**Hand-over after the customer visit: AC servo motor, 750 W**

The customer builds small automation machines (feed axes, placement heads, light robot joints) and sells them with its own amplifiers. It wants an AC servo motor with a built-in incremental encoder, made for it under contract, 30,000 a year. This is a mid-priced product: it must hold its own against catalogue motors, but failures in the field cost the customer more than the motor does.

**Performance**
- 750 W at 3000 rpm: 2.39 N m continuous, 7.1 N m peak, 4500 rpm top speed.
- Rotor inertia below 0.8 kg cm², because the axes start and stop all day.
- Encoder: 2048 pulses a turn, an index, and pole position known at power-up.
- No holding brake.

**Mounting, fixed by existing machines**
- 80 mm square flange, pilot 70 h7 and 3 high, four M6 socket-head screws on a 90 mm circle, put in from behind with a straight key.
- Plain shaft 16 h6, ending 40 mm from the mounting face.
- Run-out: shaft 0.02 mm, pilot and face 0.04 mm.
- At most 160 mm behind the mounting face. Nothing outside the flange's square, except on the side where the leads leave.
- Below 4 kg.

**Loads and life**
- 392 N sideways, 5 mm from the shaft's end, together with 147 N along the shaft either way.
- 20,000 hours at 3000 rpm.

**Electrical**
- The amplifier gives 200 V, 4.5 A continuous and 13 A for 3 s. It supplies the encoder with 5 V, and reads either pulse pairs or a serial link.
- Two leads of at least 150 mm, for power with earth and for the encoder. Each ends in a latching plug with two rows of three ways at 3 mm pitch.
- Class B insulation, 1500 V test.

**Surroundings**
- Air up to 40 °C, no fan, bolted to an aluminium plate of 250 x 250 x 6 mm.
- IP42, the shaft opening excepted.

# The design

## What the loads ask for

Rated torque at 3000 rpm is 2.39 × 314 = 750 W. The side load acts 47 mm ahead of the front bearing's middle, and the bearings stand 93 mm apart. The front bearing so carries 392 × 140/93 = 590 N and the rear one 198 N. Heat must leave through the housing and the customer's plate.

## Rotor: inertia against length

Torque follows diameter² × length. At equal torque a wider rotor is shorter, but its inertia rises.

| Layout | Length behind flange | Inertia | Result |
|---|---|---|---|
| Inner rotor 35 × 63 | 145 mm | 0.72 kg cm² | chosen |
| Inner rotor 40 × 48 | about 130 mm | about 0.9 | too much inertia |
| Inner rotor 30 × 86 | about 168 mm | lower | too long |
| Outer rotor, steel bell 70 across, 5 thick, 40 long | short | 3.4 for the bell alone | far too much inertia |

In the 36 mm stator bore the rated shear is 2.39/(2π × 0.018² × 0.063) = 18.6 kPa. That is high for a motor without a fan, so it needs neodymium magnets.

## Winding and magnets

Twelve slots and eight poles allow one coil on each tooth, with short coil ends. They cog 24 times a turn, every 15°. Two magnet rows set 7.5° apart oppose each other's cogging.

Each tooth has 45 turns of 0.8 mm wire, laid by a 2.2 mm needle through a 2.8 mm slot mouth. I estimate 36 V between lines for each 1000 rpm when hot, which gives √3 × 36.3/104.7 = 0.60 N m/A. Rated torque then takes 4.0 A, or about 4.1 A with iron loss and friction. At 13 A saturation leaves an estimated 7.1 N m, with almost nothing spare. Cold, the estimate is 40 V, or 180 V at 4500 rpm, below the amplifier's 200 V.

A phase has 0.96 ohm cold and about 1.3 hot, so the copper loses 3 × 4.1² × 1.3 = 66 W. Sheet of 0.35 mm keeps the iron loss low.

At 4500 rpm a 6.3 g magnet pulls outward with 22 N. If the bond failed, the 0.15 mm sleeve would carry a row at 8 × 22/(2π × 0.15 × 31.5) = 6 MPa.

## A body that leaves the bolts free

An M6 head of 10 mm on the 90 circle reaches in to a radius of 40. A full square body would bury it. A round 80 mm tube leaves 2 mm around the 76 mm stator, too little for tie screws. The section is therefore a cross with a round belly of radius 39.7. Four M4 × 100 tie screws run in its upright arms, 41.5 mm from the axis, outside the stator.

The frame is shrunk on the stator by 0.1 mm. Heating by 77 K takes 12e-6 × 76 × 77 = 0.07 of that, so a 2 × 20 pin backs it up. At peak torque the pin would see 187 N, or 5 MPa in shear.

## Bearings and shaft

The front bearing is fixed. Its inner ring sits between shaft collar and circlip, its outer ring between bracket and retainer. Outward thrust adds to the 85 N preload: 232 N. The equivalent load is 0.56 × 590 + 1.9 × 232 = 771 N.

- 6204, about 12.8 kN: (12.8/0.771)³ million turns, about 25,000 h.
- 6203, about 9.6 kN: about 11,000 h, too short.

The 6201 behind slides in a steel bush under a wave spring. Its 32 mm outside passes the 36 mm stator bore, so the whole rotor goes in from the front.

Bending in the 16 mm shaft at its shoulder is 392 × 31/402 = 30 MPa. The keyway in the 17 mm rotor seat sees slightly more, 198 × 68/394 = 34 MPa. Both are before notch effects. The shoulder stands 4 mm ahead of the mounting face, so a hub clears the pilot by 1 mm and has 36 mm of plain shaft.

Run-out decides how closely the shaft is ground and which bearings are bought. Ground to 0.02 mm, the shaft would use up the customer's 0.02, and bearings of the normal class would add 0.013 × 145/93 + 0.010 × 52/93 = 0.026. Output end and rear seat are therefore ground true to the front seat within 0.005, and the bearings are of class P5, whose inner rings run out by 0.004, at extra cost. At the shaft's end, 52 mm ahead of the front bearing's middle, this makes 0.005 + 0.005 × 52/93 + 0.004 × (145 + 52)/93 = 0.016 mm.

Pilot and face would miss their 0.04 if they were finished on the front bracket alone. The bearing seat's 0.03 and a normal bearing's 0.02 make 0.05, and play in the two spigots can set the rear bearing 0.05 off, which tilts the face by 0.05 × 80/93 = 0.04. They so get their last cut on the joined housing, while it turns on its own bearings round the shaft. This cut is held true within 0.01. What remains is the rear bearing's play in its bush, 0.053 at most: 0.01 + 0.053/2 × 80/93 = 0.033 on the face, and 0.01 + 0.053 × 13.5/93 = 0.018 on the pilot. This counts on the bearing shifting round in its bush during the cut. Held to one side by the spring's friction, it could later lie on the other: 0.01 + 0.053 × 80/93 = 0.056 on the face, a miss. The fixture must therefore pull the housing's rear steadily one way.

## Six ways for the encoder

A, B, Z, U, V and W as pairs need twelve cores plus supply, and the plug has six ways. A controller inside therefore counts, and answers over one serial pair. That leaves 5 V, 0 V, two data cores and the shield.

The glass disc's hub sits directly on the motor shaft, so the encoder needs no bearings of its own. The disc's 512 lines at radius 15 have a pitch of 0.184 mm, and four pulses of each make 2048. The gap to the photodiode array is 0.8 mm, set by machined faces without adjustment.

## Pieces, materials and processes

At 30,000 a year, dies and moulds pay for most shapes; turning is kept for fits and small round parts.

| Piece | Material | Process |
|---|---|---|
| Front and rear bracket, retainer, encoder base | aluminium A380 | die-cast, fits turned |
| Encoder cover | aluminium A380 | die-cast, drilled |
| Frame | aluminium 6063-T6 | extruded, sawn, bored |
| 180 laminations | M270-35A | stamped, bonded |
| 12 slot liners | polyester film | die-cut, creased |
| 2 end insulators | PBT-GF30 V0 | moulded |
| Emitter holder | PBT-GF30 | moulded |
| Shaft | steel C45 | turned, milled, ground |
| Bearing bush | steel C45 | turned, ground |
| 4 rotor cores | sintered steel | pressed, bore ground |
| Magnet sleeve | stainless 304 | cut from tube |
| Balance rings | brass | turned |
| Slinger, disc hub | stainless 303, 430 | turned |
| Cable clamp | steel DC01 | stamped |
| Gasket | nitrile | die-cut |
| Rating plate, label, hot-surface sign | polyester | die-cut |
| Three circuit boards | FR4 | etched |

Bearings, magnets, code disc, photodiode array, emitter, gland, plugs and screws are bought.

## Leads

The power lead has four cores and is gripped by an M10 gland. Its phases are soldered to a ring-shaped connection board through a window in the rear bracket. The earth core has its own screw. The encoder lead passes a grommet, and a bar squeezes its 5 mm jacket to 4 mm to take the pull. Its cores are soldered to the main board, and a service loop of about 80 mm lets the cover lie beside the motor while the board is screwed on or off.

## Assembly and service

1. Shrink the frame on the wound, varnished stator.
2. Fit both brackets, tighten the tie screws, and solder the phases through the window.
3. Slide in the balanced rotor from the front and screw on the retainer.
4. Fit the encoder base, which shuts the window. Strap down the power lead, cap the gaps round the shaft, hold the shaft between its centres, and turn the housing round it, its rear pulled steadily one way, for the last 0.2 mm of pilot and face.
5. Fit detector, disc, gasket and main board, which already has the encoder lead soldered on.
6. Close the cover, lock the rotor with direct current, and store the disc's angle.

To change a bearing, open the encoder and take off the disc before the rotor comes out. The main board comes away with the cover, on its lead. The angle must then be stored again, and the run-out of pilot and face measured, since they were cut on the old bearings.

## Check against the brief

| Target | Verdict |
|---|---|
| 2.39 N m continuous | to be tested; about 4.1 A of 4.5 |
| 7.1 N m peak | to be tested; almost no margin, and the stack must grow if it falls short |
| 4500 rpm | to be tested; 180 V of 200 before winding drops, which must still be worked out |
| Inertia below 0.8 kg cm² | met, 0.72 |
| 2048 pulses, index, pole position | to be tested; disc and array provide them, the controller's firmware is still to be written |
| Flange, pilot, bolts, shaft | met in nominal sizes; only 0.3 mm between bolt head and body, which threads out of place use up; the customer must be asked how true they stand, or bracket and frame relieved at the heads |
| Run-out 0.02 and 0.04 | shaft met, 0.016; face 0.033 only with that steady pull, else 0.056; the last cut on the joined housing is still to be tried |
| 160 mm, inside the square | met, 145 mm; frame and rear bracket are as wide as the flange, so both may err only inward |
| Below 4 kg | met, 3.4 kg expected |
| 392 N sideways with 147 N along | met; 34 MPa in the shaft at the keyway, about 100 even with a threefold notch effect, of some 250 that C45 bears in rotating bending |
| 20,000 h | met for fatigue, 25,000 h; grease life near 100 °C isn't shown, and must be worked out from the maker's data; if short, the bearings need a longer-lived grease |
| 40 °C air, on the plate | to be tested; on a bare plate 128 °C of 130 expected in the winding, and 109 of the photodiode array's 120 in the encoder |
| No holding brake | met |
| Leads and plugs | met, about 190 mm of at least 150; plugs 2 x 3 ways at 3 mm |
| Class B, 1500 V, IP42 | to be tested |
| Mid price | not costed; every piece must be priced before release |

Heat is the weak spot. About 83 W over an estimated 1.45 W/K puts the housing at 97 °C on a black plate and the winding near 110 °C. On a bare, bright plate I expect up to 128 °C in the winding, against 130 for class B. The encoder would stand near 109 °C, and its photodiode array bears 120. A small plug such as the JST GH is rated only to 85 °C, less than the housing reaches even on a black plate, so the encoder lead is soldered to the main board. The leads' insulation and the pin header between the boards are rated to 125 °C, as the emitter is. The main board's controller and line driver are still to be chosen, and must be types for 125 °C too, since common ones bear only 85. Nitrile gasket and grommet and the polyamide gland last only to about 100 °C, so a bare plate needs fluororubber and brass. Whether the customer's plate can be dark is still to be asked; if not, a longer stack must cut the copper loss. The encoder has no thermal break yet: unless tests keep the array clearly below 120 °C, its base and cover must be insulated from the rear bracket.

A housing at 97 °C burns the hand that touches it. A yellow hot-surface sign, 23 mm wide, is therefore glued to the frame behind the rating plate, and a sheet packed with each motor, still to be written, must tell the customer to guard it in the machine without shutting off its air.

design.py (build123d, millimetres) builds the pieces and their assembly, and ends with product, the parts list, where each made piece names the folder of its shop programs. Its other words: bodies: what moves as one, the first standing still; joins: how the copies of a body hold; joints: a tree, each at 0 in the pose drawn; cables: drawn only; order: each copy with the way it comes from, and how far; show: about six seconds of the product at work; carries: the load of its use; yearly: how many are made in a year; spec: the ratings, loads, sizes and flows of such a product; drives: what moves each axis; tolerances: datums, sizes and fits that matter, by piece. Part 1 of 2:

FILE: design.py
"""AC servo motor, 750 W at 3000 rpm, 80 mm flange, with a 2048-pulse optical encoder.

Pieces are drawn as seen from the rear: x right, y up, z along the axis toward the encoder.
A size named ..._AT is a station: millimetres behind the flange's mounting face.
"""

import functools
import math

from build123d import *


# Mounting face: 80 mm servo flange, pilot 70 h7, four M6 on PCD 90, shaft 16 h6
FLANGE, FLANGE_T, FLANGE_R, FLANGE_CHAMFER = 80, 8, 8, 0.7
BOLT_PCD, BOLT_D = 90, 7
PILOT_D, PILOT_H = 70, 3
SHAFT_D, SHAFT_L = 16, 40
SHOULDER_AT = -PILOT_H - 1  # a hub that is pushed home runs clear of the pilot and the black face
CENTRE_D, CENTRE_MOUTH, CENTRE_DEPTH = 2, 2.8, 4

# Body: one section from the flange to the rear
FRAME_AT, REAR_AT, COVER_AT, LENGTH = 12.5, 95, 111, 145
TOP_W, SIDE_H, STEP_W, STEP_H, BELLY_R = 49, 46, 68, 51, 39.7
TOP_R, SIDE_R, STEP_R, ROOT_R = 2.5, 2, 1.6, 0.8
PAD_W, PAD_H, GLAND_AT = 20, 5, 103
TIE_X, TIE_Y, TIE_HOLE, TIE_L, TIE_HEAD_AT = 20.7, 36, 4.5, 100, 106
POCKET_R, POCKET_X = 4.2, 14.8
PLATE_W, PLATE_L, PLATE_AT = 33, 24, 55
LABEL_W, LABEL_L, LABEL_AT = 40, 14, 26.5
SIGN_W, SIGN_AT = 25, 81
LABEL_T, LABEL_R = 0.2, 1.5

# Black face
RECESS_D, FACE_AT, FACE_T, BOSS_D, BOSS_R = 66, 2.5, 4, 49, 1.5
FACE_PCD, FACE_ANGLES, FACE_HOLE = 58, (30, 90, 210, 270), 4.5
FACE_BORE, SLINGER_D, SHOULDER_D = 22, 21.5, 19

# Making
DRAFT, CORE_DRAFT, STOCK, LEAD_IN, CAST_R = 1, 2, 0.5, 0.5, 1
SLIP, SHRINK_FIT, BUSH_FIT, BOND = 0.03, 0.1, 0.06, 0.06  # on the diameter
PITCH = {2.5: 0.45, 3: 0.5, 4: 0.7, 10: 1.5}
TAP_DRILL = {2.5: 2.05, 3: 2.5, 4: 3.3, 10: 8.5}
DRILL_POINT = 140

# Bearings: bore, outside, width, and the diameter where the rings part
FRONT_BEARING, FRONT_BEARING_AT = (20, 47, 14, 28.6), 5  # 6204
REAR_BEARING, REAR_BEARING_AT = (12, 32, 10, 18.4), 100  # 6201
JOURNAL_TIGHT, SEAT_PLAY = 0.01, 0.02
CLIP_T, CLIP_GROOVE_D, CLIP_GROOVE_W = 1.2, 19, 1.3  # DIN 471, 20 x 1.2
WAVE_ID, WAVE_OD, WAVE_T, WAVE_FREE, WAVE_GAP, WAVE_PRELOAD = 25, 31.5, 0.4, 2.6, 1.5, 0.2  # 78 N a mm: 85 N and 1200 MPa as fitted
BUSH_D, BUSH_CLOSE = 36, 0.03  # the rear bearing slides in a steel bush, which neither wears nor opens with the heat as the bracket would
BUSH_GRIP, BUSH_PILOT_D = 7, 35.8  # the bush is tight in the hub only: its inner end is relieved, where the bracket's stiff web would pinch it

# Brackets, inside
CLAMP_GAP, FACE_WALL, FACE_RIM_D = 0.4, 3, 65.4  # 0.1 of the gap is left with the narrowest bearing in the deepest seat
RECESS_AT = FACE_AT + FACE_T + CLAMP_GAP
FRONT_SPIGOT_D, FRONT_SPIGOT_AT, FRONT_WEB_AT = 75, 16, 10
FRONT_HUB_D, FRONT_HUB_AT, FRONT_LIP_D, FRONT_ROOM_D, FACE_BOSS_D = 52.4, 21, 41, 66, 9
ARM_ROOM, REAR_GAP, FRONT_GAP, SIDE_GAP, FRONT_CORE_D, FRONT_CORE_AT = 75.2, 13.5, 16.5, 20.5, 69.4, 3.5
TIE_THREAD, TIE_DRILL = 7.8, 9.3
FRAME_RAW_D, STATOR_KEY_ANGLE, STATOR_KEY_D, STATOR_KEY_L, KEY_GROOVE_W = 74, 15, 2, 20, 2.4
SPIGOT_L, SPIGOT_LEAD, REAR_ROOM_D, REAR_WEB_AT = 2.8, 0.3, 72.4, 108.5
REAR_HUB_D, REAR_HUB_AT, REAR_LIP_D = 41, 99, 25
REAR_FLOOR_AT = REAR_BEARING_AT + REAR_BEARING[2] + WAVE_GAP
MOUNT_D, MOUNT_AT, WINDOW_W = 63.4, 113.5, 7.6
EARTH_XY, EARTH_BOSS_D, EARTH_BOSS_H, EARTH_WAY = (-27, 6), 10, 1, 72
LUG_T, LOCK_WASHER_T = 0.8, 0.5
GLAND_THREAD, GLAND_THREAD_L = 10, 6

# Encoder cover
COVER_INSET, COVER_WALL, COVER_END_T, COVER_ROOM_D, COVER_EDGE_R = 0.3, 3, 3, 73.6, 1
COVER_X, COVER_Y, COVER_HOLE, COVER_SEAT, COVER_WELL_D = 34, 16.8, 3.4, 7, 6.2
COVER_BOSS_D, TIE_BOSS_D, COVER_THREAD, COVER_DRILL = 11.8, 13.6, 6, 7.6
CORE_X, CORE_Y, CORE_D, CORE_DEPTH = 19.5, 34.8, 5.6, 26
GASKET_T, GASKET_GAP, GASKET_ID, FOOT_D = 1, 0.8, 72.4, 5.2
GROMMET_AT, GROMMET_HOLE, GROMMET_BORE = 135.5, 8, 4.4
CLAMP_X, CLAMP_Y, CLAMP_W, CLAMP_T, CLAMP_BITE, JACKET_Y = 6, 31, 7, 1.5, 4, 22  # bar and rib squeeze the encoder lead's jacket to CLAMP_BITE
CLAMP_BOSS_D, CLAMP_RIB_W, CLAMP_THREAD, CLAMP_DRILL = 5.4, 2.5, 7.3, 8.7
CLAMP_AT = GROMMET_AT - CLAMP_BITE / 2

# Stator: 12 slots, 45 turns of 0.8 mm on each tooth, four coils of one wire a phase, star, 0.96 ohm a phase cold, insulation class B
# Rated on an aluminium plate of 250 x 250 x 6 in air of 40 C; the thin low-loss sheet keeps the winding in its class and the encoder cool
SLOTS, FIRST_TOOTH, TURNS, WIRE_D = 12, 105, 45, 0.8
PHASE_VOLTS, PEAK_AMPS = 200, 13
STATOR_D, STATOR_BORE, STACK_AT, STACK, SHEET_T = 76, 36, 28, 63, 0.35
SHEETS = round(STACK / SHEET_T)  # the die gauges each stack to its height within 0.25, by a sheet more or less
TOOTH_W, NECK_X, YOKE_X, SLOT_MOUTH, TIP_X, SLOT_R, SLOT_BOTTOM_R, NOTCH_D = 5.2, 19.4, 33.4, 2.8, 18.6, 0.6, 8, 2.1
REGISTER_OPENS = 0.05  # shrunk on the stack, the frame's rear register stands this much over its bored size; the spigot is a slip fit in it then
REAR_SPIGOT_D = STATOR_D + REGISTER_OPENS - SLIP
HALF_PITCH = 180 / SLOTS
LINER_T, LINER_LIP = 0.25, 1.2
CHEEK_T, CHEEK_D, CHEEK_BORE, SADDLE_H, SADDLE_R = 1.2, 71.2, 36.4, 2.4, 1.1
FENCE_X, FENCE_H, RIM_X, RIM_H = 18.25, 5, 33.45, 4.5
PRONG_Y, PRONG_W, PRONG_T, PRONG_H = 3, 2.6, 1.1, 8
COIL_X0, COIL_X1, NEEDLE_LANE = 19.7, 33.1, 2.5  # the winder's needle is 2.2 wide
# three needles wind U, V and W at once; the teeth that each starts on, and those that carry the pins for its start and its end
FIRST_COILS, START_PINS, END_PINS = (0, 4, 8), (0, 3, 8), (9, 2, 5)
PIN_R, PIN_D, PIN_L, PIN_DEPTH, PIN_POST_D, PIN_BITE, PIN_HOLE = 34.9, 1.2, 9.5, 3.3, 3.2, 0.1, 1.6
BOARD_T, RING_ID, RING_OD, EAR_R = 1.6, 44, 69.6, 1.9
RING_AT = STACK_AT + STACK + PRONG_H
TERMINAL_R, TERMINAL_ANGLES, TERMINAL_HOLE, TERMINAL_H = 26.4, (90, 112, 68), 1.6, 3.4

# Rotor: 8 poles in two rows, 7.5 degrees apart; 0.72 kg cm2
POLES, SKEW, ROTOR_D, SLEEVE_T, SLEEVE_PLAY = 8, 7.5, 35, 0.15, 0.2  # epoxy fills the play; cores and magnets stray 0.13 of it at most
SEAT_D, CORE_OD, ROW_L, CORE_L, RIB_W, RIB_H = 17, 28, STACK / 2, STACK / 4, 0.8, 0.5
MAGNET_W, MAGNET_EDGE = 9.8, 1.5
BALANCE_T, COLLAR_D, REAR_COLLAR_D, NECK_D = 2, 26, 16.5, 11.5
STUB_D, STUB_PLAY, FLAT_DEPTH, FLAT_L = 8, 0.01, 0.5, 4
KEY_W, KEY_L, KEY_DEPTH, KEYWAY_RISE = 5, 50, 3, 2.3  # DIN 6885 A, 5 x 5 x 50
SLINGER_AT, SLINGER_L, SLINGER_RIM_D, SLINGER_RIM_T = -2, 3.8, 26, 1.2
CORE_SEAT_AT, CORE_SEAT_END = STACK_AT - BALANCE_T, STACK_AT + STACK + BALANCE_T + 1

# Encoder: the array's interleaved fingers read 512 lines of 0.18 mm pitch in parallel light, and it makes four pulses of each
BASE_D, BASE_T, BASE_BORE, BASE_SPIGOT_L, BASE_HOLE = 63, 3, 19, 1.8, 3.4
BASE_SCREW_R, BASE_SCREW_ANGLES = 23.5, (0, 140, 220)
POST_R, POST_ANGLES, POST_D, POST_THREAD, POST_DRILL = 23, (35, 115, 195, 325), 6, 5.8, 7.3  # uneven, so that holder and board fit one way only
DETECTOR_AT, DETECTOR_W, DETECTOR_Y0, DETECTOR_Y1, DETECTOR_R = 118, 27, -24, -10.5, 3.5
PAD_X, DETECTOR_SCREW_Y, DOWEL_Y, BOARD_HOLE, DOWEL_D, DOWEL_L, DOWEL_GROOVE, DOWEL_HOLE = 10, -20.5, -14, 2.7, 2, 6, 0.2, 2.1
TRACK_R, ARRAY_W, ARRAY_T, DISC_GAP = 15, 5, 0.9, 0.8  # sizes and heat move the gap 0.3 each way; the array reads from 0.2 to 1.5
DISC_D, DISC_T = 36, 1
DISC_AT = DETECTOR_AT + BOARD_T + ARRAY_T + DISC_GAP
HUB_D, HUB_FLANGE_D, HUB_FLANGE_T, HUB_L, SET_SCREW_Z = 14, 19, 2, 8.2, 5.7
HUB_AT, SHAFT_END_AT = DISC_AT - HUB_FLANGE_T, 127  # the hub seats on the shaft's shoulder
MAIN_AT, MAIN_D = 129, 57
HOLDER_ID, HOLDER_T, HOLDER_H, LUG_D, EMITTER_BOSS_D, EMITTER_BOSS_H = 54.2, 1.5, 12.2, 6.6, 8.4, 4
HEADER_Y, HEADER_PINS, HEADER_PITCH, HEADER_HOLE, RECEPTACLE_HOLE = -22, 9, 1.27, 0.65, 0.7
PIN_W, STRIP_H, RECEPTACLE_H, PIN_ENTRY = 0.4, 1.5, 4.3, 3
EMITTER_D, EMITTER_RIM_D, EMITTER_RIM_H, EMITTER_H, EMITTER_PITCH, EMITTER_HOLE = 4.7, 5.4, 0.9, 5.6, 2.54, 0.7  # TO-18 with a lens
SIGNAL_CORES, LEAD_X, LEAD_PITCH, LEAD_HOLE = 5, 23.5, 2, 0.8  # the encoder lead is soldered to the main board: it gets too hot here for a small plug

# Leads, and plugs with two rows of three ways
POWER_D, SIGNAL_D, CORE_WIRE_D, SIGNAL_WIRE_D = 6.2, 5, 1.6, 0.9
PLUG_PITCH, PLUG_L, NOSE_W, NOSE_H, NOSE_L, PLUG_W, PLUG_H = 3, 21, 10.6, 7.4, 8, 12.2, 9
PLUG_KEY_W, PLUG_KEY_DEPTH = 0.8, 0.6  # a key groove under each nose keeps the two plugs apart
CAVITY_W, LAND_Z, LAND_L, CONTACT_D, CONTACT_END, SHRINK_L = 2.2, 10, 2, 1.6, 17, 23


def polar(r, angle):
    return r * math.cos(math.radians(angle)), r * math.sin(math.radians(angle))


def slope(angle):
    return math.tan(math.radians(angle))


def four(x, y):
    return [(x, y), (-x, y), (-x, -y), (x, -y)]


def pair(x, y):
    return [(-x, y), (x, y)]


TIES, COVER_SCREWS, CLAMP_SCREWS = four(TIE_X, TIE_Y), four(COVER_X, COVER_Y), pair(CLAMP_X, CLAMP_Y)
BOLTS = [polar(BOLT_PCD / 2, 45 + 90 * k) for k in range(4)]
FACE_SCREWS = [polar(FACE_PCD / 2, a) for a in FACE_ANGLES]
BASE_SCREWS, POSTS = [polar(BASE_SCREW_R, a) for a in BASE_SCREW_ANGLES], [polar(POST_R, a) for a in POST_ANGLES]
DETECTOR_SCREWS, DOWELS = pair(PAD_X, DETECTOR_SCREW_Y), pair(PAD_X, DOWEL_Y)
TEETH = [FIRST_TOOTH + 2 * HALF_PITCH * k for k in range(SLOTS)]
WINDING_PINS = [polar(PIN_R, TEETH[k]) for k in START_PINS + END_PINS]
TERMINALS = [polar(TERMINAL_R, a) for a in TERMINAL_ANGLES]
HEADER_XS = [(k - (HEADER_PINS - 1) / 2) * HEADER_PITCH for k in range(HEADER_PINS)]
LEAD_YS = [(k - (SIGNAL_CORES - 1) / 2) * LEAD_PITCH for k in range(SIGNAL_CORES)]
CAVITIES = [(i * PLUG_PITCH, j * PLUG_PITCH / 2) for j in (1, -1) for i in (-1, 0, 1)]
ON_AXIS = (Align.CENTER, Align.CENTER, Align.MIN)
HANGING = (Align.CENTER, Align.CENTER, Align.MAX)


# ---------------------------------------------------------------- sketches that several pieces share


def outline(points, plane=Plane.XY):
    """A closed outline through (u, v) or (u, v, corner radius)."""
    with BuildSketch() as sketch:
        Polygon(*[p[:2] for p in points], align=None)
        for u, v, radius in (p for p in points if len(p) == 3):
            fillet(sketch.vertices().sort_by_distance((u, v, 0))[0], radius)
    return plane * sketch.sketch


def half_section(*points):
    """Half of a round piece's section, as (radius, z), to revolve about z."""
    return outline(points, Plane.XZ)


def body_section(z=0, inset=0):
    """The cross that all housings share: its hollow corners let a key reach the mounting screws."""
    with BuildSketch() as sketch:
        RectangleRounded(TOP_W - 2 * inset, FLANGE - 2 * inset, TOP_R - inset)
        RectangleRounded(FLANGE - 2 * inset, SIDE_H - 2 * inset, SIDE_R - inset)
        RectangleRounded(STEP_W - 2 * inset, STEP_H - 2 * inset, STEP_R - inset / 2)
        Circle(BELLY_R - inset)
        x, y, r = TOP_W / 2 - inset, STEP_H / 2 - inset, BELLY_R - inset
        roots = [(STEP_W / 2 - inset, SIDE_H / 2 - inset), (math.sqrt(r * r - y * y), y), (x, math.sqrt(r * r - x * x))]
        fillet([sketch.vertices().sort_by_distance(p)[0] for root in roots for p in four(*root)], ROOT_R)
    return Plane.XY.offset(z) * sketch.sketch


def cover_room(d, z=0):
    """The room in the cover: round, less the bosses at the cover screws and over the tie screws."""
    with BuildSketch() as sketch:
        Circle(d / 2)
        with Locations(*COVER_SCREWS):
            Circle(COVER_BOSS_D / 2, mode=Mode.SUBTRACT)
        with Locations(*TIES):
            Circle(TIE_BOSS_D / 2, mode=Mode.SUBTRACT)
        fillet([v for v in sketch.vertices() if abs(math.hypot(v.X, v.Y) - d / 2) < 0.01 and abs(v.Y) > 1], 2)
    return Plane.XY.offset(z) * sketch.sketch


def slot_corners():
    """One flank of a slot that lies along x: the tooth tip, its neck, the yoke corner and the slot's bottom."""
    flank = [Vector(x, -TOOTH_W / 2).rotate(Axis.Z, HALF_PITCH) for x in (NECK_X, YOKE_X)]
    return [(TIP_X, SLOT_MOUTH / 2), *((p.X, p.Y) for p in flank), (YOKE_X / math.cos(math.radians(HALF_PITCH)), 0)]


def slot_points():
    tip, neck, corner, bottom = slot_corners()
    flank = [(STATOR_BORE / 2 - 1, SLOT_MOUTH / 2), tip, (*neck, SLOT_R), (*corner, SLOT_R)]
    return [*[(p[0], -p[1], *p[2:]) for p in flank], (*bottom, SLOT_BOTTOM_R), *flank[::-1]]


def slotted_ring(d, bore):
    """A ring with the twelve slots; a tooth lies along x."""
    slot = outline(slot_points())
    with BuildSketch() as sketch:
        Circle(d / 2)
        Circle(bore / 2, mode=Mode.SUBTRACT)
        with PolarLocations(0, SLOTS, HALF_PITCH):
            add(slot, mode=Mode.SUBTRACT)
    return sketch.sketch


def tapped_hole(d, thread, drilled):
    """A blind tapped hole that goes down from z = 0."""
    r = TAP_DRILL[d] / 2
    with BuildPart() as hole:
        revolve(half_section((0, 0), (0, -drilled - r / slope(DRILL_POINT / 2)), (r, -drilled), (r, -thread), (d / 2, -thread), (d / 2, 0)))
    return hole.part


def drafted(sketch, height, angle):
    """The faces of a level sketch, each extruded along z; their walls lean in by the angle."""
    way, prisms = (0, 0, math.copysign(1, height)), []
    for face in sketch.faces():
        with BuildPart() as prism:
            extrude(face, abs(height), dir=way)
            draft(prism.faces().filter_by(lambda f: abs(f.normal_at().Z) < 0.1), Plane(origin=face.center(), z_dir=way), angle)
        prisms.append(prism.part)
    return prisms


def edges_at(part, z):
    return part.edges().filter_by(lambda e: abs(e.bounding_box().min.Z - z) < 0.01 and abs(e.bounding_box().max.Z - z) < 0.01)


# ---------------------------------------------------------------- housings


def spigot_gaps(z, top_gap):
    """Where the brackets' spigots are left out: at the four arms."""
    with BuildSketch() as sketch:
        Rectangle(2 * top_gap, FLANGE)
        Rectangle(FLANGE, 2 * SIDE_GAP)
        Circle(FRONT_ROOM_D / 2 - 0.5, mode=Mode.SUBTRACT)
    return Plane.XY.offset(z) * sketch.sketch


def arm_cores(z):
    """Crescents between the front bracket's recess wall and the flats of its arms."""
    with BuildSketch() as sketch:
        Rectangle(2 * FRONT_GAP, ARM_ROOM)
        Rectangle(ARM_ROOM, 2 * SIDE_GAP)
        Circle(FRONT_CORE_D / 2, mode=Mode.SUBTRACT)
        fillet(sketch.vertices().filter_by(lambda v: min(abs(v.X), abs(v.Y)) > 1), 1.2)
    return Plane.XY.offset(z) * sketch.sketch


@functools.cache
def front_casting():
    """The front bracket as it leaves the die, with stock on the faces that are turned."""
    seat_r, lip_r, shoulder = FRONT_BEARING[1] / 2, FRONT_LIP_D / 2, FRONT_BEARING_AT + FRONT_BEARING[2]
    with BuildPart() as casting:
        with BuildSketch(Plane.XY.offset(-STOCK)):
            RectangleRounded(FLANGE, FLANGE, FLANGE_R)
        extrude(amount=FLANGE_T + STOCK, taper=1.5 * DRAFT)
        fillet(edges_at(casting.part, FLANGE_T), CAST_R / 2)
        extrude(body_section(-STOCK), FRAME_AT + 2 * STOCK, dir=(0, 0, 1), taper=1.5 * DRAFT)
        # pilot, spigot and bearing hub
        revolve(half_section(
            (0, -PILOT_H - STOCK), (PILOT_D / 2 + 0.4, -PILOT_H - STOCK), (PILOT_D / 2 + 0.6, 0), (FRONT_SPIGOT_D / 2 + 0.6, FRAME_AT),
            (FRONT_SPIGOT_D / 2 + 0.4, FRONT_SPIGOT_AT), (FRONT_HUB_D / 2 + 0.3, FRONT_SPIGOT_AT), (FRONT_HUB_D / 2, FRONT_HUB_AT, CAST_R), (0, FRONT_HUB_AT)))
        # cored recess and bearing seat
        revolve(half_section(
            (0, -PILOT_H - STOCK), (RECESS_D / 2 - 0.3, -PILOT_H - STOCK), (RECESS_D / 2 - 0.8, RECESS_AT - STOCK, CAST_R), (seat_r - 0.3, RECESS_AT - STOCK),
            (seat_r - 0.8, shoulder - STOCK, CAST_R), (lip_r - 0.4, shoulder - STOCK), (lip_r - 0.6, FRONT_HUB_AT), (0, FRONT_HUB_AT)), mode=Mode.SUBTRACT)
        # pockets between the bosses of the face screws
        with BuildSketch(Plane.XY.offset(FRONT_SPIGOT_AT)) as pockets:
            Circle(FRONT_ROOM_D / 2)
            Circle(FRONT_HUB_D / 2 + 0.8, mode=Mode.SUBTRACT)
            with Locations(*[Rot(0, 0, a) * Pos(FACE_PCD / 2, 0) for a in range(30, 360, 60)]):
                Rectangle(2 * FACE_BOSS_D, FACE_BOSS_D, mode=Mode.SUBTRACT)
            fillet(pockets.vertices().filter_by(lambda v: abs(v.Y) > 0.01), 2)
        extrude(amount=FRONT_WEB_AT - FRONT_SPIGOT_AT, taper=2 * CORE_DRAFT, mode=Mode.SUBTRACT)
        fillet(edges_at(casting.part, FRONT_WEB_AT), CAST_R)
        # the arms are cored from the rear, which leaves the spigot as four pads
        add(drafted(arm_cores(FRAME_AT + STOCK), FRONT_CORE_AT - FRAME_AT - STOCK, 1.5 * CORE_DRAFT), mode=Mode.SUBTRACT)
        fillet(edges_at(casting.part, FRONT_CORE_AT), CAST_R / 2)
        add(drafted(spigot_gaps(FRAME_AT + STOCK, FRONT_GAP), FRONT_SPIGOT_AT - FRAME_AT - STOCK, -CORE_DRAFT), mode=Mode.SUBTRACT)
        # cored leads of the mounting holes and of the tie threads
        for places, d, top, depth in ((BOLTS, BOLT_D - 0.4, FLANGE_T, FLANGE_T + STOCK), (TIES, 3.1, FRAME_AT + STOCK, TIE_DRILL)):
            with BuildSketch(Plane.XY.offset(top), mode=Mode.PRIVATE) as leads:
                with Locations(*places):
                    Circle(d / 2)
            add(drafted(leads.sketch, -depth, CORE_DRAFT), mode=Mode.SUBTRACT)
    return casting.part


def front_bore():
    """The turned inside of the front bracket, as (radius, z): recess, bearing seat and lip."""
    seat_r, shoulder = FRONT_BEARING[1] / 2, FRONT_BEARING_AT + FRONT_BEARING[2]
    return [(RECESS_D / 2 + 0.3, -PILOT_H), (RECESS_D / 2, -PILOT_H + 0.3), (RECESS_D / 2, RECESS_AT), (seat_r + LEAD_IN, RECESS_AT),
            (seat_r, RECESS_AT + LEAD_IN), (seat_r, shoulder), (FRONT_LIP_D / 2, shoulder), (FRONT_LIP_D / 2, FRONT_HUB_AT)]


def make_front_bracket():
    casting, far = front_casting(), FLANGE
    pilot_r, spigot_r = PILOT_D / 2, (FRONT_SPIGOT_D - SLIP) / 2
    with BuildPart() as bracket:
        add(casting)
        # mounting face, pilot and bores
        revolve(half_section((0, -2 * PILOT_H), (far, -2 * PILOT_H), (far, 0), (pilot_r, 0), (pilot_r, LEAD_IN - PILOT_H), (pilot_r - LEAD_IN, -PILOT_H),
                             *front_bore(), (0, FRONT_HUB_AT)), mode=Mode.SUBTRACT)
        chamfer(edges_at(bracket.part, 0).filter_by(lambda e: (e @ 0.5).length > PILOT_D / 2 + 1), FLANGE_CHAMFER)
        # joint face and spigot for the frame
        revolve(half_section((far, FRAME_AT), (far, FRONT_SPIGOT_AT), (spigot_r - LEAD_IN, FRONT_SPIGOT_AT), (spigot_r, FRONT_SPIGOT_AT - LEAD_IN),
                             (spigot_r, FRAME_AT)), mode=Mode.SUBTRACT)
        with Locations(*BOLTS):
            Cylinder(BOLT_D / 2, FLANGE_T, align=ON_AXIS, mode=Mode.SUBTRACT)
        with Locations(*FACE_SCREWS):
            Cylinder(4 / 2, FRONT_SPIGOT_AT, align=ON_AXIS, mode=Mode.SUBTRACT)
        tie_hole = tapped_hole(4, TIE_THREAD, TIE_DRILL)
        with Locations(*[(x, y, FRAME_AT) for x, y in TIES]):
            add(tie_hole, mode=Mode.SUBTRACT)
    return bracket.part


@functools.cache
def retainer_casting():
    """The black face as it leaves the die; z = 0 is the ring under the screw heads."""
    front, clamp, lip_r = -PILOT_H - FACE_AT, FRONT_BEARING_AT - FACE_AT, FRONT_LIP_D / 2
    with BuildPart() as casting:
        revolve(half_section(
            (FACE_BORE / 2 - 0.6, front), (BOSS_D / 2, front, BOSS_R), (BOSS_D / 2 + 0.25, 0, 0.7), (FACE_RIM_D / 2 + STOCK, 0), (FACE_RIM_D / 2 + STOCK - 0.2, FACE_T + STOCK),
            (FRONT_BEARING[1] / 2 - 0.4, FACE_T + STOCK), (FRONT_BEARING[1] / 2 - 0.5, clamp + STOCK, CAST_R / 2), (lip_r + 0.2, clamp + STOCK),
            (lip_r - 0.2, front + FACE_WALL, CAST_R), (FACE_BORE / 2 - 0.3, front + FACE_WALL)))
        with BuildSketch():
            with Locations(*FACE_SCREWS):
                Circle(FACE_HOLE / 2)
        extrude(amount=FACE_T + STOCK, taper=-2 * CORE_DRAFT, mode=Mode.SUBTRACT)
    return casting.part


def retainer_bore():
    """The retainer's turned inside, as (radius, z): it centres on the bearing and clamps its outer ring."""
    r, clamp = (FRONT_BEARING[1] + 2 * SLIP) / 2, FRONT_BEARING_AT - FACE_AT
    return [(r + 0.3, FACE_T), (r, FACE_T - 0.3), (r, clamp), (FACE_BORE / 2, clamp), (FACE_BORE / 2, -PILOT_H - FACE_AT)]


def make_bearing_retainer():
    casting = retainer_casting()
    with BuildPart() as retainer:
        add(casting)
        split(bisect_by=Plane.XY.offset(FACE_T), keep=Keep.BOTTOM)
        revolve(half_section((0, FACE_T), *retainer_bore(), (0, -PILOT_H - FACE_AT)), mode=Mode.SUBTRACT)
        revolve(half_section((FLANGE, 0), (FLANGE, FACE_T), (FACE_RIM_D / 2 - 0.3, FACE_T), (FACE_RIM_D / 2, FACE_T - 0.3), (FACE_RIM_D / 2, 0)), mode=Mode.SUBTRACT)
    return retainer.part


def frame_bore():
    """The frame's bore from the rear, as (radius, z): stator seat, its shoulder, and the front register."""
    length, shoulder = REAR_AT - FRAME_AT, STACK_AT - FRAME_AT
    return [(STATOR_D / 2 + SPIGOT_LEAD, length), (STATOR_D / 2, length - SPIGOT_LEAD), (STATOR_D / 2, shoulder), (FRONT_SPIGOT_D / 2, shoulder),
            (FRONT_SPIGOT_D / 2, LEAD_IN), (FRONT_SPIGOT_D / 2 + LEAD_IN, 0)]


def key_groove():
    """Runs the frame's length. Its pin clocks the stator, and backs up the shrink fit, of which the rated heat takes 0.07."""
    with BuildSketch() as sketch:
        with Locations(Rot(0, 0, STATOR_KEY_ANGLE) * Pos(STATOR_D / 2 - KEY_GROOVE_W / 2, 0)):
            SlotCenterToCenter(KEY_GROOVE_W, KEY_GROOVE_W)
    return sketch.sketch


def make_frame():
    length = REAR_AT - FRAME_AT
    with BuildPart() as frame:
        extrude(body_section(), length, dir=(0, 0, 1))
        revolve(half_section((0, length), *frame_bore(), (0, 0)), mode=Mode.SUBTRACT)
        extrude(key_groove(), length, dir=(0, 0, 1), mode=Mode.SUBTRACT)
        with Locations(*TIES):
            Cylinder(TIE_HOLE / 2, length, align=ON_AXIS, mode=Mode.SUBTRACT)
    return frame.part


def tie_pockets(z):
    """Notches for the heads of the tie screws, open to the top or bottom and to the flank."""
    floor, top, out = TIE_Y - POCKET_R, FLANGE / 2 + 1, TOP_W / 2 + 3
    pocket = outline([(POCKET_X, top), (TIE_X - POCKET_R + 0.6, floor, POCKET_R - 0.5), (out, floor), (out, top)])
    with BuildSketch() as sketch:
        add(pocket)
        mirror(about=Plane.YZ)
        mirror(about=Plane.XZ)
    return Plane.XY.offset(z) * sketch.sketch


def terminal_window():
    """Through the rear bracket's web: the phase cores are soldered and inspected here once the bracket is on. The encoder base shuts it."""
    top = MOUNT_AT + STOCK - REAR_AT
    with BuildSketch(Plane.XY.offset(top)) as mouth:
        with BuildLine():
            arc = CenterArc((0, 0), TERMINAL_R, min(TERMINAL_ANGLES), max(TERMINAL_ANGLES) - min(TERMINAL_ANGLES))
        SlotArc(arc, WINDOW_W)
    return drafted(mouth.sketch, REAR_WEB_AT - REAR_AT - top, -1.5 * CORE_DRAFT)[0]


@functools.cache
def rear_casting():
    """The rear bracket as it leaves the die; z = 0 is its joint face with the frame."""
    back, web, hub, mount = (at - REAR_AT for at in (COVER_AT, REAR_WEB_AT, REAR_HUB_AT, MOUNT_AT))
    seat_r, floor, window = BUSH_D / 2, REAR_FLOOR_AT - REAR_AT, terminal_window()
    with BuildPart() as casting:
        extrude(body_section(-STOCK), back + STOCK, dir=(0, 0, 1), taper=DRAFT)
        # outlet pad
        with BuildSketch(Plane.XY.offset(-STOCK)):
            with Locations((0, FLANGE / 2 + 0.7)):
                Rectangle(PAD_W + 0.3, 2 * PAD_H)
        extrude(amount=back + STOCK, taper=DRAFT)
        # spigot for the frame, and the encoder's mount
        revolve(half_section((0, -SPIGOT_L), (STATOR_D / 2 + 0.4, -SPIGOT_L), (STATOR_D / 2 + 0.6, 0), (MOUNT_D / 2 + 0.2, 0), (MOUNT_D / 2 + 0.2, back - 1),
                             (MOUNT_D / 2 - 0.1, mount + STOCK), (0, mount + STOCK)))
        fillet(edges_at(casting.part, back).filter_by(lambda e: e.is_closed), CAST_R)
        # room for the coil ends and wires, bearing hub and its cored seat
        revolve(half_section(
            (0, -SPIGOT_L), (REAR_ROOM_D / 2, -SPIGOT_L), (REAR_ROOM_D / 2 - 0.6, web, CAST_R), (REAR_HUB_D / 2 + 0.4, web, CAST_R), (REAR_HUB_D / 2, hub, CAST_R),
            (seat_r - 0.3, hub), (seat_r - 0.8, floor - STOCK, CAST_R), (REAR_LIP_D / 2 - 0.4, floor - STOCK), (REAR_LIP_D / 2 - 0.6, mount + STOCK), (0, mount + STOCK)),
            mode=Mode.SUBTRACT)
        add(window, mode=Mode.SUBTRACT)
        with BuildSketch(Plane.XY.offset(-STOCK), mode=Mode.PRIVATE) as arms:
            RectangleRounded(2 * REAR_GAP, ARM_ROOM, 2)
            RectangleRounded(ARM_ROOM, 2 * REAR_GAP, 2)
            Circle(MOUNT_D / 2, mode=Mode.SUBTRACT)
        add(drafted(arms.sketch, web + STOCK, CORE_DRAFT), mode=Mode.SUBTRACT)
        add(drafted(spigot_gaps(-STOCK, REAR_GAP), STOCK - SPIGOT_L, -CORE_DRAFT), mode=Mode.SUBTRACT)
        # cored leads of the tie holes and cover threads, and cores under these
        for places, d, start, depth in ((TIES, TIE_HOLE - 0.3, -STOCK, 9), (COVER_SCREWS, 2.5, back, -COVER_THREAD),
                                        (four(COVER_X + 1.3, COVER_Y + 1.8), 4, -STOCK, 7)):
            with BuildSketch(Plane.XY.offset(start), mode=Mode.PRIVATE) as leads:
                with Locations(*places):
                    Circle(d / 2)
            add(drafted(leads.sketch, depth, 1.5 * CORE_DRAFT), mode=Mode.SUBTRACT)
        with BuildSketch(Plane.XY.offset(web)):
            with Locations(EARTH_XY):
                Circle(EARTH_BOSS_D / 2)
        extrude(amount=-EARTH_BOSS_H, taper=10)
        add(drafted(tie_pockets(TIE_HEAD_AT - REAR_AT), COVER_AT - TIE_HEAD_AT, -2 * CORE_DRAFT), mode=Mode.SUBTRACT)
    return casting.part


def rear_bore():
    """The turned inside of the rear bracket, as (radius, z): the seat of the bearing's bush, and the encoder's register."""
    r, hub, floor = BUSH_D / 2, REAR_HUB_AT - REAR_AT, REAR_FLOOR_AT - REAR_AT
    return [(r + LEAD_IN, hub), (r, hub + LEAD_IN), (r, floor), (REAR_LIP_D / 2, floor), (REAR_LIP_D / 2, MOUNT_AT - REAR_AT + STOCK)]


def make_bearing_bush():
    """Pressing it in closes its bore by BUSH_CLOSE at most, so that the 6201 always slides in it."""
    inner, outer, pilot, length = (REAR_BEARING[1] + BUSH_CLOSE) / 2, (BUSH_D + BUSH_FIT) / 2, BUSH_PILOT_D / 2, REAR_FLOOR_AT - REAR_HUB_AT
    with BuildPart() as bush:
        revolve(half_section((inner + LEAD_IN, 0), (outer, 0), (outer, BUSH_GRIP), (pilot, BUSH_GRIP + LEAD_IN), (pilot, length - LEAD_IN), (pilot - LEAD_IN, length),
                             (inner, length), (inner, LEAD_IN)))
    return bush.part


def make_rear_bracket():
    casting, far = rear_casting(), FLANGE
    back, mount, spigot_r = COVER_AT - REAR_AT, MOUNT_AT - REAR_AT, REAR_SPIGOT_D / 2
    pad_top = Plane(origin=(0, FLANGE / 2 + PAD_H, GLAND_AT - REAR_AT), z_dir=(0, 1, 0))
    with BuildPart() as bracket:
        add(casting)
        revolve(half_section((far, -SPIGOT_L), (far, 0), (spigot_r, 0), (spigot_r, SPIGOT_LEAD - SPIGOT_L), (spigot_r - SPIGOT_LEAD, -SPIGOT_L)), mode=Mode.SUBTRACT)
        revolve(half_section((0, REAR_HUB_AT - REAR_AT), *rear_bore(), (0, mount + STOCK)), mode=Mode.SUBTRACT)
        split(bisect_by=Plane.XY.offset(mount), keep=Keep.BOTTOM)
        split(bisect_by=pad_top, keep=Keep.BOTTOM)
        with BuildSketch(pad_top):
            Circle(GLAND_THREAD / 2)
        extrude(amount=-PAD_H - 7, mode=Mode.SUBTRACT)
        with Locations(*TIES):
            Cylinder(TIE_HOLE / 2, TIE_HEAD_AT - REAR_AT, align=ON_AXIS, mode=Mode.SUBTRACT)
        with Locations(*BASE_SCREWS):
            Cylinder(3 / 2, mount, align=ON_AXIS, mode=Mode.SUBTRACT)
        with Locations(EARTH_XY):
            Cylinder(4 / 2, mount, align=ON_AXIS, mode=Mode.SUBTRACT)
        cover_hole = tapped_hole(3, COVER_THREAD, COVER_DRILL)
        with Locations(*[(x, y, back) for x, y in COVER_SCREWS]):
            add(cover_hole, mode=Mode.SUBTRACT)
    return bracket.part


@functools.cache
def cover_casting():
    """The encoder cover as it leaves the die; z = 0 is the face of the four feet that limit the gasket's squeeze."""
    length = LENGTH - COVER_AT
    with BuildPart() as casting:
        extrude(body_section(GASKET_GAP, COVER_INSET), length - GASKET_GAP, dir=(0, 0, 1), taper=DRAFT)
        fillet(edges_at(casting.part, length), COVER_EDGE_R)
        add(drafted(cover_room(COVER_ROOM_D, GASKET_GAP), length - GASKET_GAP - COVER_END_T, 1.5 * DRAFT), mode=Mode.SUBTRACT)
        fillet(edges_at(casting.part, length - COVER_END_T), CAST_R)
        # two bosses for the lead's clamp, and the rib between them that bites the jacket
        with BuildSketch(Plane.XY.offset(CLAMP_AT - COVER_AT)):
            with Locations(*CLAMP_SCREWS):
                Circle(CLAMP_BOSS_D / 2)
        extrude(amount=LENGTH - COVER_END_T - CLAMP_AT, taper=-1.25 * CORE_DRAFT)
        with BuildSketch(Plane.XY.offset(CLAMP_AT + CLAMP_BITE - COVER_AT)):
            with Locations((0, CLAMP_Y)):
                Rectangle(2 * CLAMP_X, CLAMP_RIB_W)
        extrude(amount=LENGTH - COVER_END_T - CLAMP_AT - CLAMP_BITE, taper=-2 * CORE_DRAFT)
        with BuildSketch(Plane.XY.offset(GASKET_GAP)):
            with Locations(*COVER_SCREWS):
                Circle(FOOT_D / 2)
        extrude(amount=-GASKET_GAP, taper=CORE_DRAFT)
        # wells for the screw heads, and cores in the heavy corners
        with BuildSketch(Plane.XY.offset(COVER_SEAT)):
            with Locations(*COVER_SCREWS):
                Circle(COVER_WELL_D / 2)
        extrude(amount=length - COVER_SEAT, taper=-1.2 * DRAFT, mode=Mode.SUBTRACT)
        with BuildSketch(Plane.XY.offset(GASKET_GAP)):
            with Locations(*four(CORE_X, CORE_Y)):
                Circle(CORE_D / 2)
        extrude(amount=CORE_DEPTH, taper=CORE_DRAFT, mode=Mode.SUBTRACT)
    return casting.part


def make_encoder_cover():
    casting = cover_casting()
    with BuildPart() as cover:
        add(casting)
        with Locations(*COVER_SCREWS):
            Cylinder(COVER_HOLE / 2, COVER_SEAT, align=ON_AXIS, mode=Mode.SUBTRACT)
        with BuildSketch(Plane(origin=(0, FLANGE / 2, GROMMET_AT - COVER_AT), z_dir=(0, 1, 0))):
            Circle(GROMMET_HOLE / 2)
        extrude(amount=-2 * COVER_WALL, mode=Mode.SUBTRACT)
        clamp_hole = tapped_hole(2.5, CLAMP_THREAD, CLAMP_DRILL)
        with Locations(*[Pos(x, y, CLAMP_AT - COVER_AT) * Rot(180, 0, 0) for x, y in CLAMP_SCREWS]):
            add(clamp_hole, mode=Mode.SUBTRACT)
    return cover.part


def make_cable_clamp():
    with BuildPart() as bar:
        with BuildSketch():
            SlotCenterToCenter(2 * CLAMP_X, CLAMP_W)
            with Locations(*pair(CLAMP_X, 0)):
                Circle(BOARD_HOLE / 2, mode=Mode.SUBTRACT)
        extrude(amount=CLAMP_T)
    return bar.part


def make_cover_gasket():
    rim, room = body_section(0, COVER_INSET), cover_room(GASKET_ID)
    with BuildPart() as gasket:
        with BuildSketch():
            add(rim)
            add(room, mode=Mode.SUBTRACT)
            with Locations(*COVER_SCREWS):
                Circle(FOOT_D / 2 + 0.05, mode=Mode.SUBTRACT)
        extrude(amount=GASKET_T)
    return gasket.part


def sticker(width, length):
    with BuildPart() as film:
        with BuildSketch():
            RectangleRounded(width, length, LABEL_R)
        extrude(amount=LABEL_T)
    return film.part


def make_rating_plate():
    return sticker(PLATE_W, PLATE_L)


def make_serial_label():
    return sticker(LABEL_W, LABEL_L)


def make_warning_sign():
    """The yellow triangle that warns of a hot surface; its print isn't drawn."""
    half, height = SIGN_W / 2, SIGN_W * math.sqrt(3) / 2
    with BuildPart() as film:
        extrude(outline([(-half, -height / 2, LABEL_R), (half, -height / 2, LABEL_R), (0, height / 2, LABEL_R)]), LABEL_T, dir=(0, 0, 1))
    return film.part


# ---------------------------------------------------------------- stator


def make_lamination():
    ring = slotted_ring(STATOR_D + SHRINK_FIT, STATOR_BORE)
    with BuildPart() as lamination:
        with BuildSketch():
            add(ring)
            with PolarLocations(STATOR_D / 2, SLOTS):  # for the stacking fixture; one takes the stator key
                Circle(NOTCH_D / 2, mode=Mode.SUBTRACT)
        extrude(amount=SHEET_T)
    return lamination.part


def make_stator_key():
    with BuildPart() as pin:
        Cylinder(STATOR_KEY_D / 2, STATOR_KEY_L, align=ON_AXIS)
        chamfer(pin.edges().filter_by(GeomType.CIRCLE), 0.2)
    return pin.part


def liner_path():
    """The slot liner's outer face, from lip to lip, with sharp corners."""
    tip, neck, corner, bottom = (Vector(*p) for p in slot_corners())
    flank = [neck + (tip - neck).normalized() * LINER_LIP, neck, corner]
    return [*(Vector(p.X, -p.Y) for p in flank), bottom, *flank[::-1]]


LINER_RADII = (SLOT_R, SLOT_R, SLOT_BOTTOM_R, SLOT_R, SLOT_R)


def make_slot_liner():
    with BuildPart() as liner:
        with BuildSketch():
            with BuildLine():
                FilletPolyline(*liner_path(), radius=LINER_RADII)
                offset(amount=LINER_T, side=Side.LEFT)
            make_face()
        extrude(amount=STACK + 2 * CHEEK_T, dir=(0, 0, 1))
    return liner.part


def make_end_insulator():
    cheek, half = slotted_ring(CHEEK_D, CHEEK_BORE), TOOTH_W / 2
    saddle = outline([(-half, 0), (half, 0), (half, SADDLE_H, SADDLE_R), (-half, SADDLE_H, SADDLE_R)], Plane.YZ.offset(NECK_X + 0.3))
    posts = [polar(PIN_R, 2 * HALF_PITCH * k) for k in START_PINS + END_PINS]
    with BuildPart() as tooth:
        # the saddle that the wire bends over, and the fence that keeps it off the rotor
        extrude(saddle, YOKE_X - NECK_X - 0.3 - SLOT_R, dir=(1, 0, 0))
        with BuildSketch():
            with Locations(((FENCE_X + COIL_X0) / 2, 0)):
                Rectangle(COIL_X0 - FENCE_X, TOOTH_W - 0.1)
        extrude(amount=FENCE_H, taper=DRAFT)
    with BuildSketch() as opening:
        RegularPolygon(RIM_X, SLOTS, major_radius=False, rotation=HALF_PITCH)
        fillet(opening.vertices(), SLOT_BOTTOM_R)
    with BuildPart() as insulator:
        extrude(cheek, CHEEK_T, dir=(0, 0, 1))
        with PolarLocations(0, SLOTS):
            add(tooth.part)
        with BuildSketch(Plane.XY.offset(CHEEK_T), mode=Mode.PRIVATE) as rim:
            Circle(CHEEK_D / 2)
            add(opening.sketch, mode=Mode.SUBTRACT)
        add(drafted(rim.sketch, RIM_H - CHEEK_T, DRAFT))
        # prongs: the wire runs round them from coil to coil in front, and they carry the connection board behind
        with BuildSketch(Plane.XY.offset(RIM_H)):
            with PolarLocations(RIM_X + 0.1 + PRONG_T / 2, SLOTS):
                with GridLocations(0, 2 * PRONG_Y, 1, 2):
                    Rectangle(PRONG_T, PRONG_W)
        extrude(amount=PRONG_H - RIM_H, taper=DRAFT)
        # posts for the winding pins
        with BuildSketch():
            with Locations(*posts):
                Circle(PIN_POST_D / 2)
        extrude(amount=RIM_H, taper=DRAFT)
        with Locations(*[(x, y, RIM_H) for x, y in posts]):
            Cylinder((PIN_D - PIN_BITE) / 2, PIN_DEPTH, align=HANGING, mode=Mode.SUBTRACT)
    return insulator.part


def make_coil():
    """The coil on the tooth along x; z = 0 is the middle of the stack."""
    # five layers of 15, 12, 10, 6 and 2 turns, drawn as their envelope
    window_w, window_l, window_r = TOOTH_W + 2 * LINER_T, STACK + 2 * SADDLE_H, SADDLE_H - CHEEK_T
    with BuildPart() as coil:
        for x in (COIL_X0, COIL_X1):
            build = x * slope(HALF_PITCH) - NEEDLE_LANE / 2 / math.cos(math.radians(HALF_PITCH)) - window_w / 2
            with BuildSketch(Plane.YZ.offset(x)):
                RectangleRounded(window_w + 2 * build, window_l + 2 * build, window_r + build)
        loft(ruled=True)
        with BuildSketch(Plane.YZ):
            RectangleRounded(window_w, window_l, window_r)
        extrude(amount=YOKE_X, mode=Mode.SUBTRACT)
    return coil.part


def make_winding_pin():
    """Its knurled foot is pressed into the rear insulator; the winder ties the wire off on it, and its point finds the board's hole."""
    with BuildPart() as pin:
        Cylinder(PIN_D / 2, PIN_L, align=ON_AXIS)
        chamfer(pin.edges().filter_by(GeomType.CIRCLE), 0.4)
        with BuildSketch():
            with PolarLocations(PIN_D / 2, 8):
                RegularPolygon(1.5 * PIN_BITE, 4)
        extrude(amount=PIN_DEPTH, mode=Mode.SUBTRACT)
    return pin.part


def make_connection_board():
    with BuildPart() as board:
        with BuildSketch() as ring:
            Circle(RING_OD / 2)
            with Locations(*WINDING_PINS):
                Circle(EAR_R)
            fillet(ring.vertices().filter_by(lambda v: min((Vector(v) - Vector(*p)).length for p in WINDING_PINS) < EAR_R + 0.01 and math.hypot(v.X, v.Y) < RING_OD / 2 + 0.01), 1)
            Circle(RING_ID / 2, mode=Mode.SUBTRACT)
            with Locations(*WINDING_PINS):
                Circle(PIN_HOLE / 2, mode=Mode.SUBTRACT)
            with Locations(*TERMINALS):
                Circle(TERMINAL_HOLE / 2, mode=Mode.SUBTRACT)
        extrude(amount=BOARD_T)
    return board.part


def make_phase_terminal():
    with BuildPart() as terminal:
        revolve(half_section((0, -BOARD_T - 0.2), (0.75, -BOARD_T - 0.2), (0.75, 0), (1.2, 0), (1.2, 0.5), (0.7, 0.5), (0.7, TERMINAL_H - 0.5),
                             (1.1, TERMINAL_H - 0.5), (1.1, TERMINAL_H), (0, TERMINAL_H)))
    return terminal.part


def make_earth_lug():
    with BuildPart() as lug:
        with BuildSketch():
            Circle(4)
            Rectangle(10, 3, align=(Align.MIN, Align.CENTER))
            Circle(2.15, mode=Mode.SUBTRACT)
        extrude(amount=LUG_T)
        with Locations(Pos(7.8, 0, 1.5) * Rot(0, 90, 0)):
            Cylinder(1.45, 4.4)
            Cylinder(0.65, 4.4, mode=Mode.SUBTRACT)
    return lug.part


def make_lock_washer():
    with BuildPart() as washer:  # DIN 6797 A 4.3; its twisted teeth are drawn flat
        with BuildSketch():
            Circle(4)
            Circle(2.15, mode=Mode.SUBTRACT)
            with PolarLocations(4, 8):
                Rectangle(1.8, 1.2, mode=Mode.SUBTRACT)
        extrude(amount=LOCK_WASHER_T)
    return washer.part


# ---------------------------------------------------------------- rotor


def shaft_profile():
    """The shaft from its output end to the encoder stub, as (radius, station), without the circlip's groove."""
    out, shoulder, front = SHAFT_D / 2, (SHOULDER_D - SLIP) / 2, (FRONT_BEARING[0] + JOURNAL_TIGHT) / 2
    seat, rear, stub = (SEAT_D - SLIP) / 2, (REAR_BEARING[0] + JOURNAL_TIGHT) / 2, (STUB_D - STUB_PLAY) / 2
    slinger_end, collar, rear_end, c = SLINGER_AT + SLINGER_L, FRONT_BEARING_AT + FRONT_BEARING[2], REAR_BEARING_AT + REAR_BEARING[2] + 0.5, 0.3
    return [(out - LEAD_IN, -SHAFT_L), (out, LEAD_IN - SHAFT_L), (out, SHOULDER_AT), (shoulder - c, SHOULDER_AT), (shoulder, SHOULDER_AT + c), (shoulder, slinger_end),
            (front, slinger_end), (front, collar), (COLLAR_D / 2, collar), (COLLAR_D / 2, CORE_SEAT_AT),
            (seat, CORE_SEAT_AT), (seat, CORE_SEAT_END - 1), (REAR_COLLAR_D / 2, CORE_SEAT_END), (REAR_COLLAR_D / 2, REAR_BEARING_AT),
            (rear, REAR_BEARING_AT), (rear, rear_end), (NECK_D / 2, rear_end + 1), (NECK_D / 2, HUB_AT), (stub, HUB_AT), (stub, SHAFT_END_AT - LEAD_IN),
            (stub - LEAD_IN, SHAFT_END_AT)]


def centre_hole():
    """A 60 degree centre hole that goes up from z = 0."""
    r, mouth = CENTRE_D / 2, CENTRE_MOUTH / 2
    with BuildPart() as hole:
        revolve(half_section((0, 0), (mouth, 0), (r, (mouth - r) / slope(30)), (r, CENTRE_DEPTH), (0, CENTRE_DEPTH + r / slope(DRILL_POINT / 2))))
    return hole.part


def make_shaft():
    centre = centre_hole()
    with BuildPart() as shaft:
        revolve(half_section((0, -SHAFT_L), *shaft_profile(), (0, SHAFT_END_AT)))
        with Locations(Pos(0, 0, -SHAFT_L), Pos(0, 0, SHAFT_END_AT) * Rot(180, 0, 0)):
            add(centre, mode=Mode.SUBTRACT)
        with BuildSketch(Plane.XY.offset(FRONT_BEARING_AT)):
            Circle(COLLAR_D / 2)
            Circle(CLIP_GROOVE_D / 2, mode=Mode.SUBTRACT)
        extrude(amount=-CLIP_GROOVE_W, mode=Mode.SUBTRACT)
        with BuildSketch(Plane(origin=(0, SEAT_D / 2 - KEY_DEPTH, STACK_AT + ROW_L), x_dir=(0, 0, 1), z_dir=(0, 1, 0))):
            SlotOverall(KEY_L, KEY_W)
        extrude(amount=KEY_W, mode=Mode.SUBTRACT)
        with Locations((0, STUB_D / 2 - FLAT_DEPTH, SHAFT_END_AT)):  # flat for the disc hub's set screw
            Box(STUB_D, STUB_D, FLAT_L, align=(Align.CENTER, Align.MIN, Align.MAX), mode=Mode.SUBTRACT)
    return shaft.part


def core_section(bore):
    """The keyway lies along y, half the skew off a pole: a core that is turned over carries the second row."""
    with BuildSketch() as sketch:
        Circle(CORE_OD / 2)
        with PolarLocations(CORE_OD / 2, POLES, 90 + SKEW / 2 + 180 / POLES):
            RectangleRounded(2 * RIB_H, RIB_W, 0.3)
        Circle(bore / 2, mode=Mode.SUBTRACT)
        RectangleRounded(KEY_W + 0.04, SEAT_D / 2 + KEYWAY_RISE, 0.2, align=(Align.CENTER, Align.MIN), mode=Mode.SUBTRACT)
    return sketch.sketch


def make_rotor_core():
    with BuildPart() as core:
        extrude(core_section(SEAT_D), CORE_L, dir=(0, 0, 1))
    return core.part


def make_magnet():
    back, crown, half = (CORE_OD + BOND) / 2, (ROTOR_D - SLEEVE_PLAY) / 2 - SLEEVE_T, MAGNET_W / 2
    heel = math.sqrt(back * back - half * half)
    with BuildPart() as magnet:
        with BuildSketch():
            with BuildLine():
                ThreePointArc((heel, half), (back, 0), (heel, -half))
                Line((heel, -half), (heel + MAGNET_EDGE, -half))
                ThreePointArc((heel + MAGNET_EDGE, -half), (crown, 0), (heel + MAGNET_EDGE, half))
                Line((heel + MAGNET_EDGE, half), (heel, half))
            make_face()
        extrude(amount=ROW_L, dir=(0, 0, 1))
    return magnet.part


def make_magnet_sleeve():
    with BuildPart() as sleeve:
        with BuildSketch():
            Circle(ROTOR_D / 2)
            Circle(ROTOR_D / 2 - SLEEVE_T, mode=Mode.SUBTRACT)
        extrude(amount=STACK + 2 * BALANCE_T)
    return sleeve.part


BALANCE_D = ROTOR_D - 2 * SLEEVE_T - BOND


def make_balance_ring():
    with BuildPart() as ring:
        with BuildSketch():
            Circle(BALANCE_D / 2)
            Circle(SEAT_D / 2, mode=Mode.SUBTRACT)
        extrude(amount=BALANCE_T)
        chamfer(ring.edges().filter_by(GeomType.CIRCLE), 0.3)
    return ring.part

def make_slinger():
    r, rim = SHOULDER_D / 2, SLINGER_L - SLINGER_RIM_T
    with BuildPart() as slinger:
        revolve(half_section((r, 0), (SLINGER_D / 2 - 0.2, 0), (SLINGER_D / 2, 0.2), (SLINGER_D / 2, rim), (SLINGER_RIM_D / 2, rim), (SLINGER_RIM_D / 2, SLINGER_L), (r, SLINGER_L)))
    return slinger.part


def make_key():
    with BuildPart() as key:
        with BuildSketch():
            SlotOverall(KEY_L, KEY_W)
        extrude(amount=KEY_W)
    return key.part


def inner_ring(bore, outside, width, parting):
    pitch_r, ball_r = (bore + outside) / 4, 0.145 * (outside - bore)
    with BuildPart() as ring:
        with BuildSketch():
            Circle(parting / 2)
            Circle(bore / 2, mode=Mode.SUBTRACT)
        extrude(amount=width)
        chamfer(ring.edges().filter_by(GeomType.CIRCLE).sort_by(SortBy.RADIUS)[:2], 0.5)
        with Locations((0, 0, width / 2)):
            Torus(pitch_r, ball_r + 0.02, mode=Mode.SUBTRACT)
    return ring.part


def outer_ring(bore, outside, width, parting):
    # the seals and the row of balls are drawn as one solid with the outer ring
    pitch_r, ball_r = (bore + outside) / 4, 0.145 * (outside - bore)
    with BuildPart() as ring:
        with BuildSketch():
            Circle(outside / 2)
            Circle(parting / 2 + 0.3, mode=Mode.SUBTRACT)
        extrude(amount=width)
        chamfer(ring.edges().filter_by(GeomType.CIRCLE).sort_by(SortBy.RADIUS)[2:], 0.5)
        with Locations((0, 0, width / 2)):
            Torus(pitch_r, ball_r)
    return ring.part


def make_front_inner_ring():
    return inner_ring(*FRONT_BEARING)


def make_front_outer_ring():
    return outer_ring(*FRONT_BEARING)


def make_rear_inner_ring():
    return inner_ring(*REAR_BEARING)


def make_rear_outer_ring():
    return outer_ring(*REAR_BEARING)


def make_circlip():
    r = CLIP_GROOVE_D / 2
    with BuildPart() as clip:
        with BuildSketch():
            with Locations((0, -0.6)):
                Circle(r + 2)
            with Locations((-2.6, r + 1.6), (2.6, r + 1.6)):
                Circle(2.1)
                Circle(1, mode=Mode.SUBTRACT)
            Circle(r, mode=Mode.SUBTRACT)
            Rectangle(1.6, 2 * r, align=(Align.CENTER, Align.MIN), mode=Mode.SUBTRACT)
        extrude(amount=CLIP_T)
    return clip.part


def make_wave_spring():
    # three waves, WAVE_FREE high when free; drawn as fitted, and only WAVE_PRELOAD into the bearing
    rise = WAVE_GAP + WAVE_PRELOAD - WAVE_T
    rims = [Spline(*[(*polar(d / 2, a), rise * (1 - math.cos(math.radians(3 * a))) / 2) for a in range(0, 360, 15)], periodic=True) for d in (WAVE_ID, WAVE_OD)]
    strip = Face.make_surface_from_curves(rims[0].edge(), rims[1].edge())
    with BuildPart() as spring:
        extrude(strip, WAVE_T, dir=(0, 0, 1))
    return spring.part


# ---------------------------------------------------------------- encoder

POST_H, DETECTOR_H = MAIN_AT - HOLDER_T - MOUNT_AT, DETECTOR_AT - MOUNT_AT


@functools.cache
def base_casting():
    """The encoder base as it leaves the die; z = 0 is the face that lies on the rear bracket."""
    with BuildPart() as casting:
        revolve(half_section(
            (BASE_BORE / 2, -STOCK), (BASE_BORE / 2 + 0.15, -BASE_SPIGOT_L), (REAR_LIP_D / 2 + 0.4, -BASE_SPIGOT_L), (REAR_LIP_D / 2 + 0.5, -STOCK),
            (BASE_D / 2, -STOCK), (BASE_D / 2 - 0.15, BASE_T), (BASE_BORE / 2 + 0.3, BASE_T)))
        with BuildSketch(Plane.XY.offset(POST_H + STOCK)):
            with Locations(*POSTS):
                Circle(POST_D / 2 - 0.25)
        extrude(amount=BASE_T - POST_H - STOCK, taper=-1.25 * CORE_DRAFT)
        with BuildSketch(Plane.XY.offset(DETECTOR_H + STOCK), mode=Mode.PRIVATE) as pads:
            with Locations(*pair(PAD_X, (DETECTOR_SCREW_Y + DOWEL_Y) / 2)):
                SlotCenterToCenter(DOWEL_Y - DETECTOR_SCREW_Y, POST_D - 0.5, rotation=90)
        add(drafted(pads.sketch, BASE_T - DETECTOR_H - STOCK, -2 * CORE_DRAFT))
        fillet(edges_at(casting.part, BASE_T).filter_by(lambda e: e.length < 4 * POST_D), 0.5)
    return casting.part
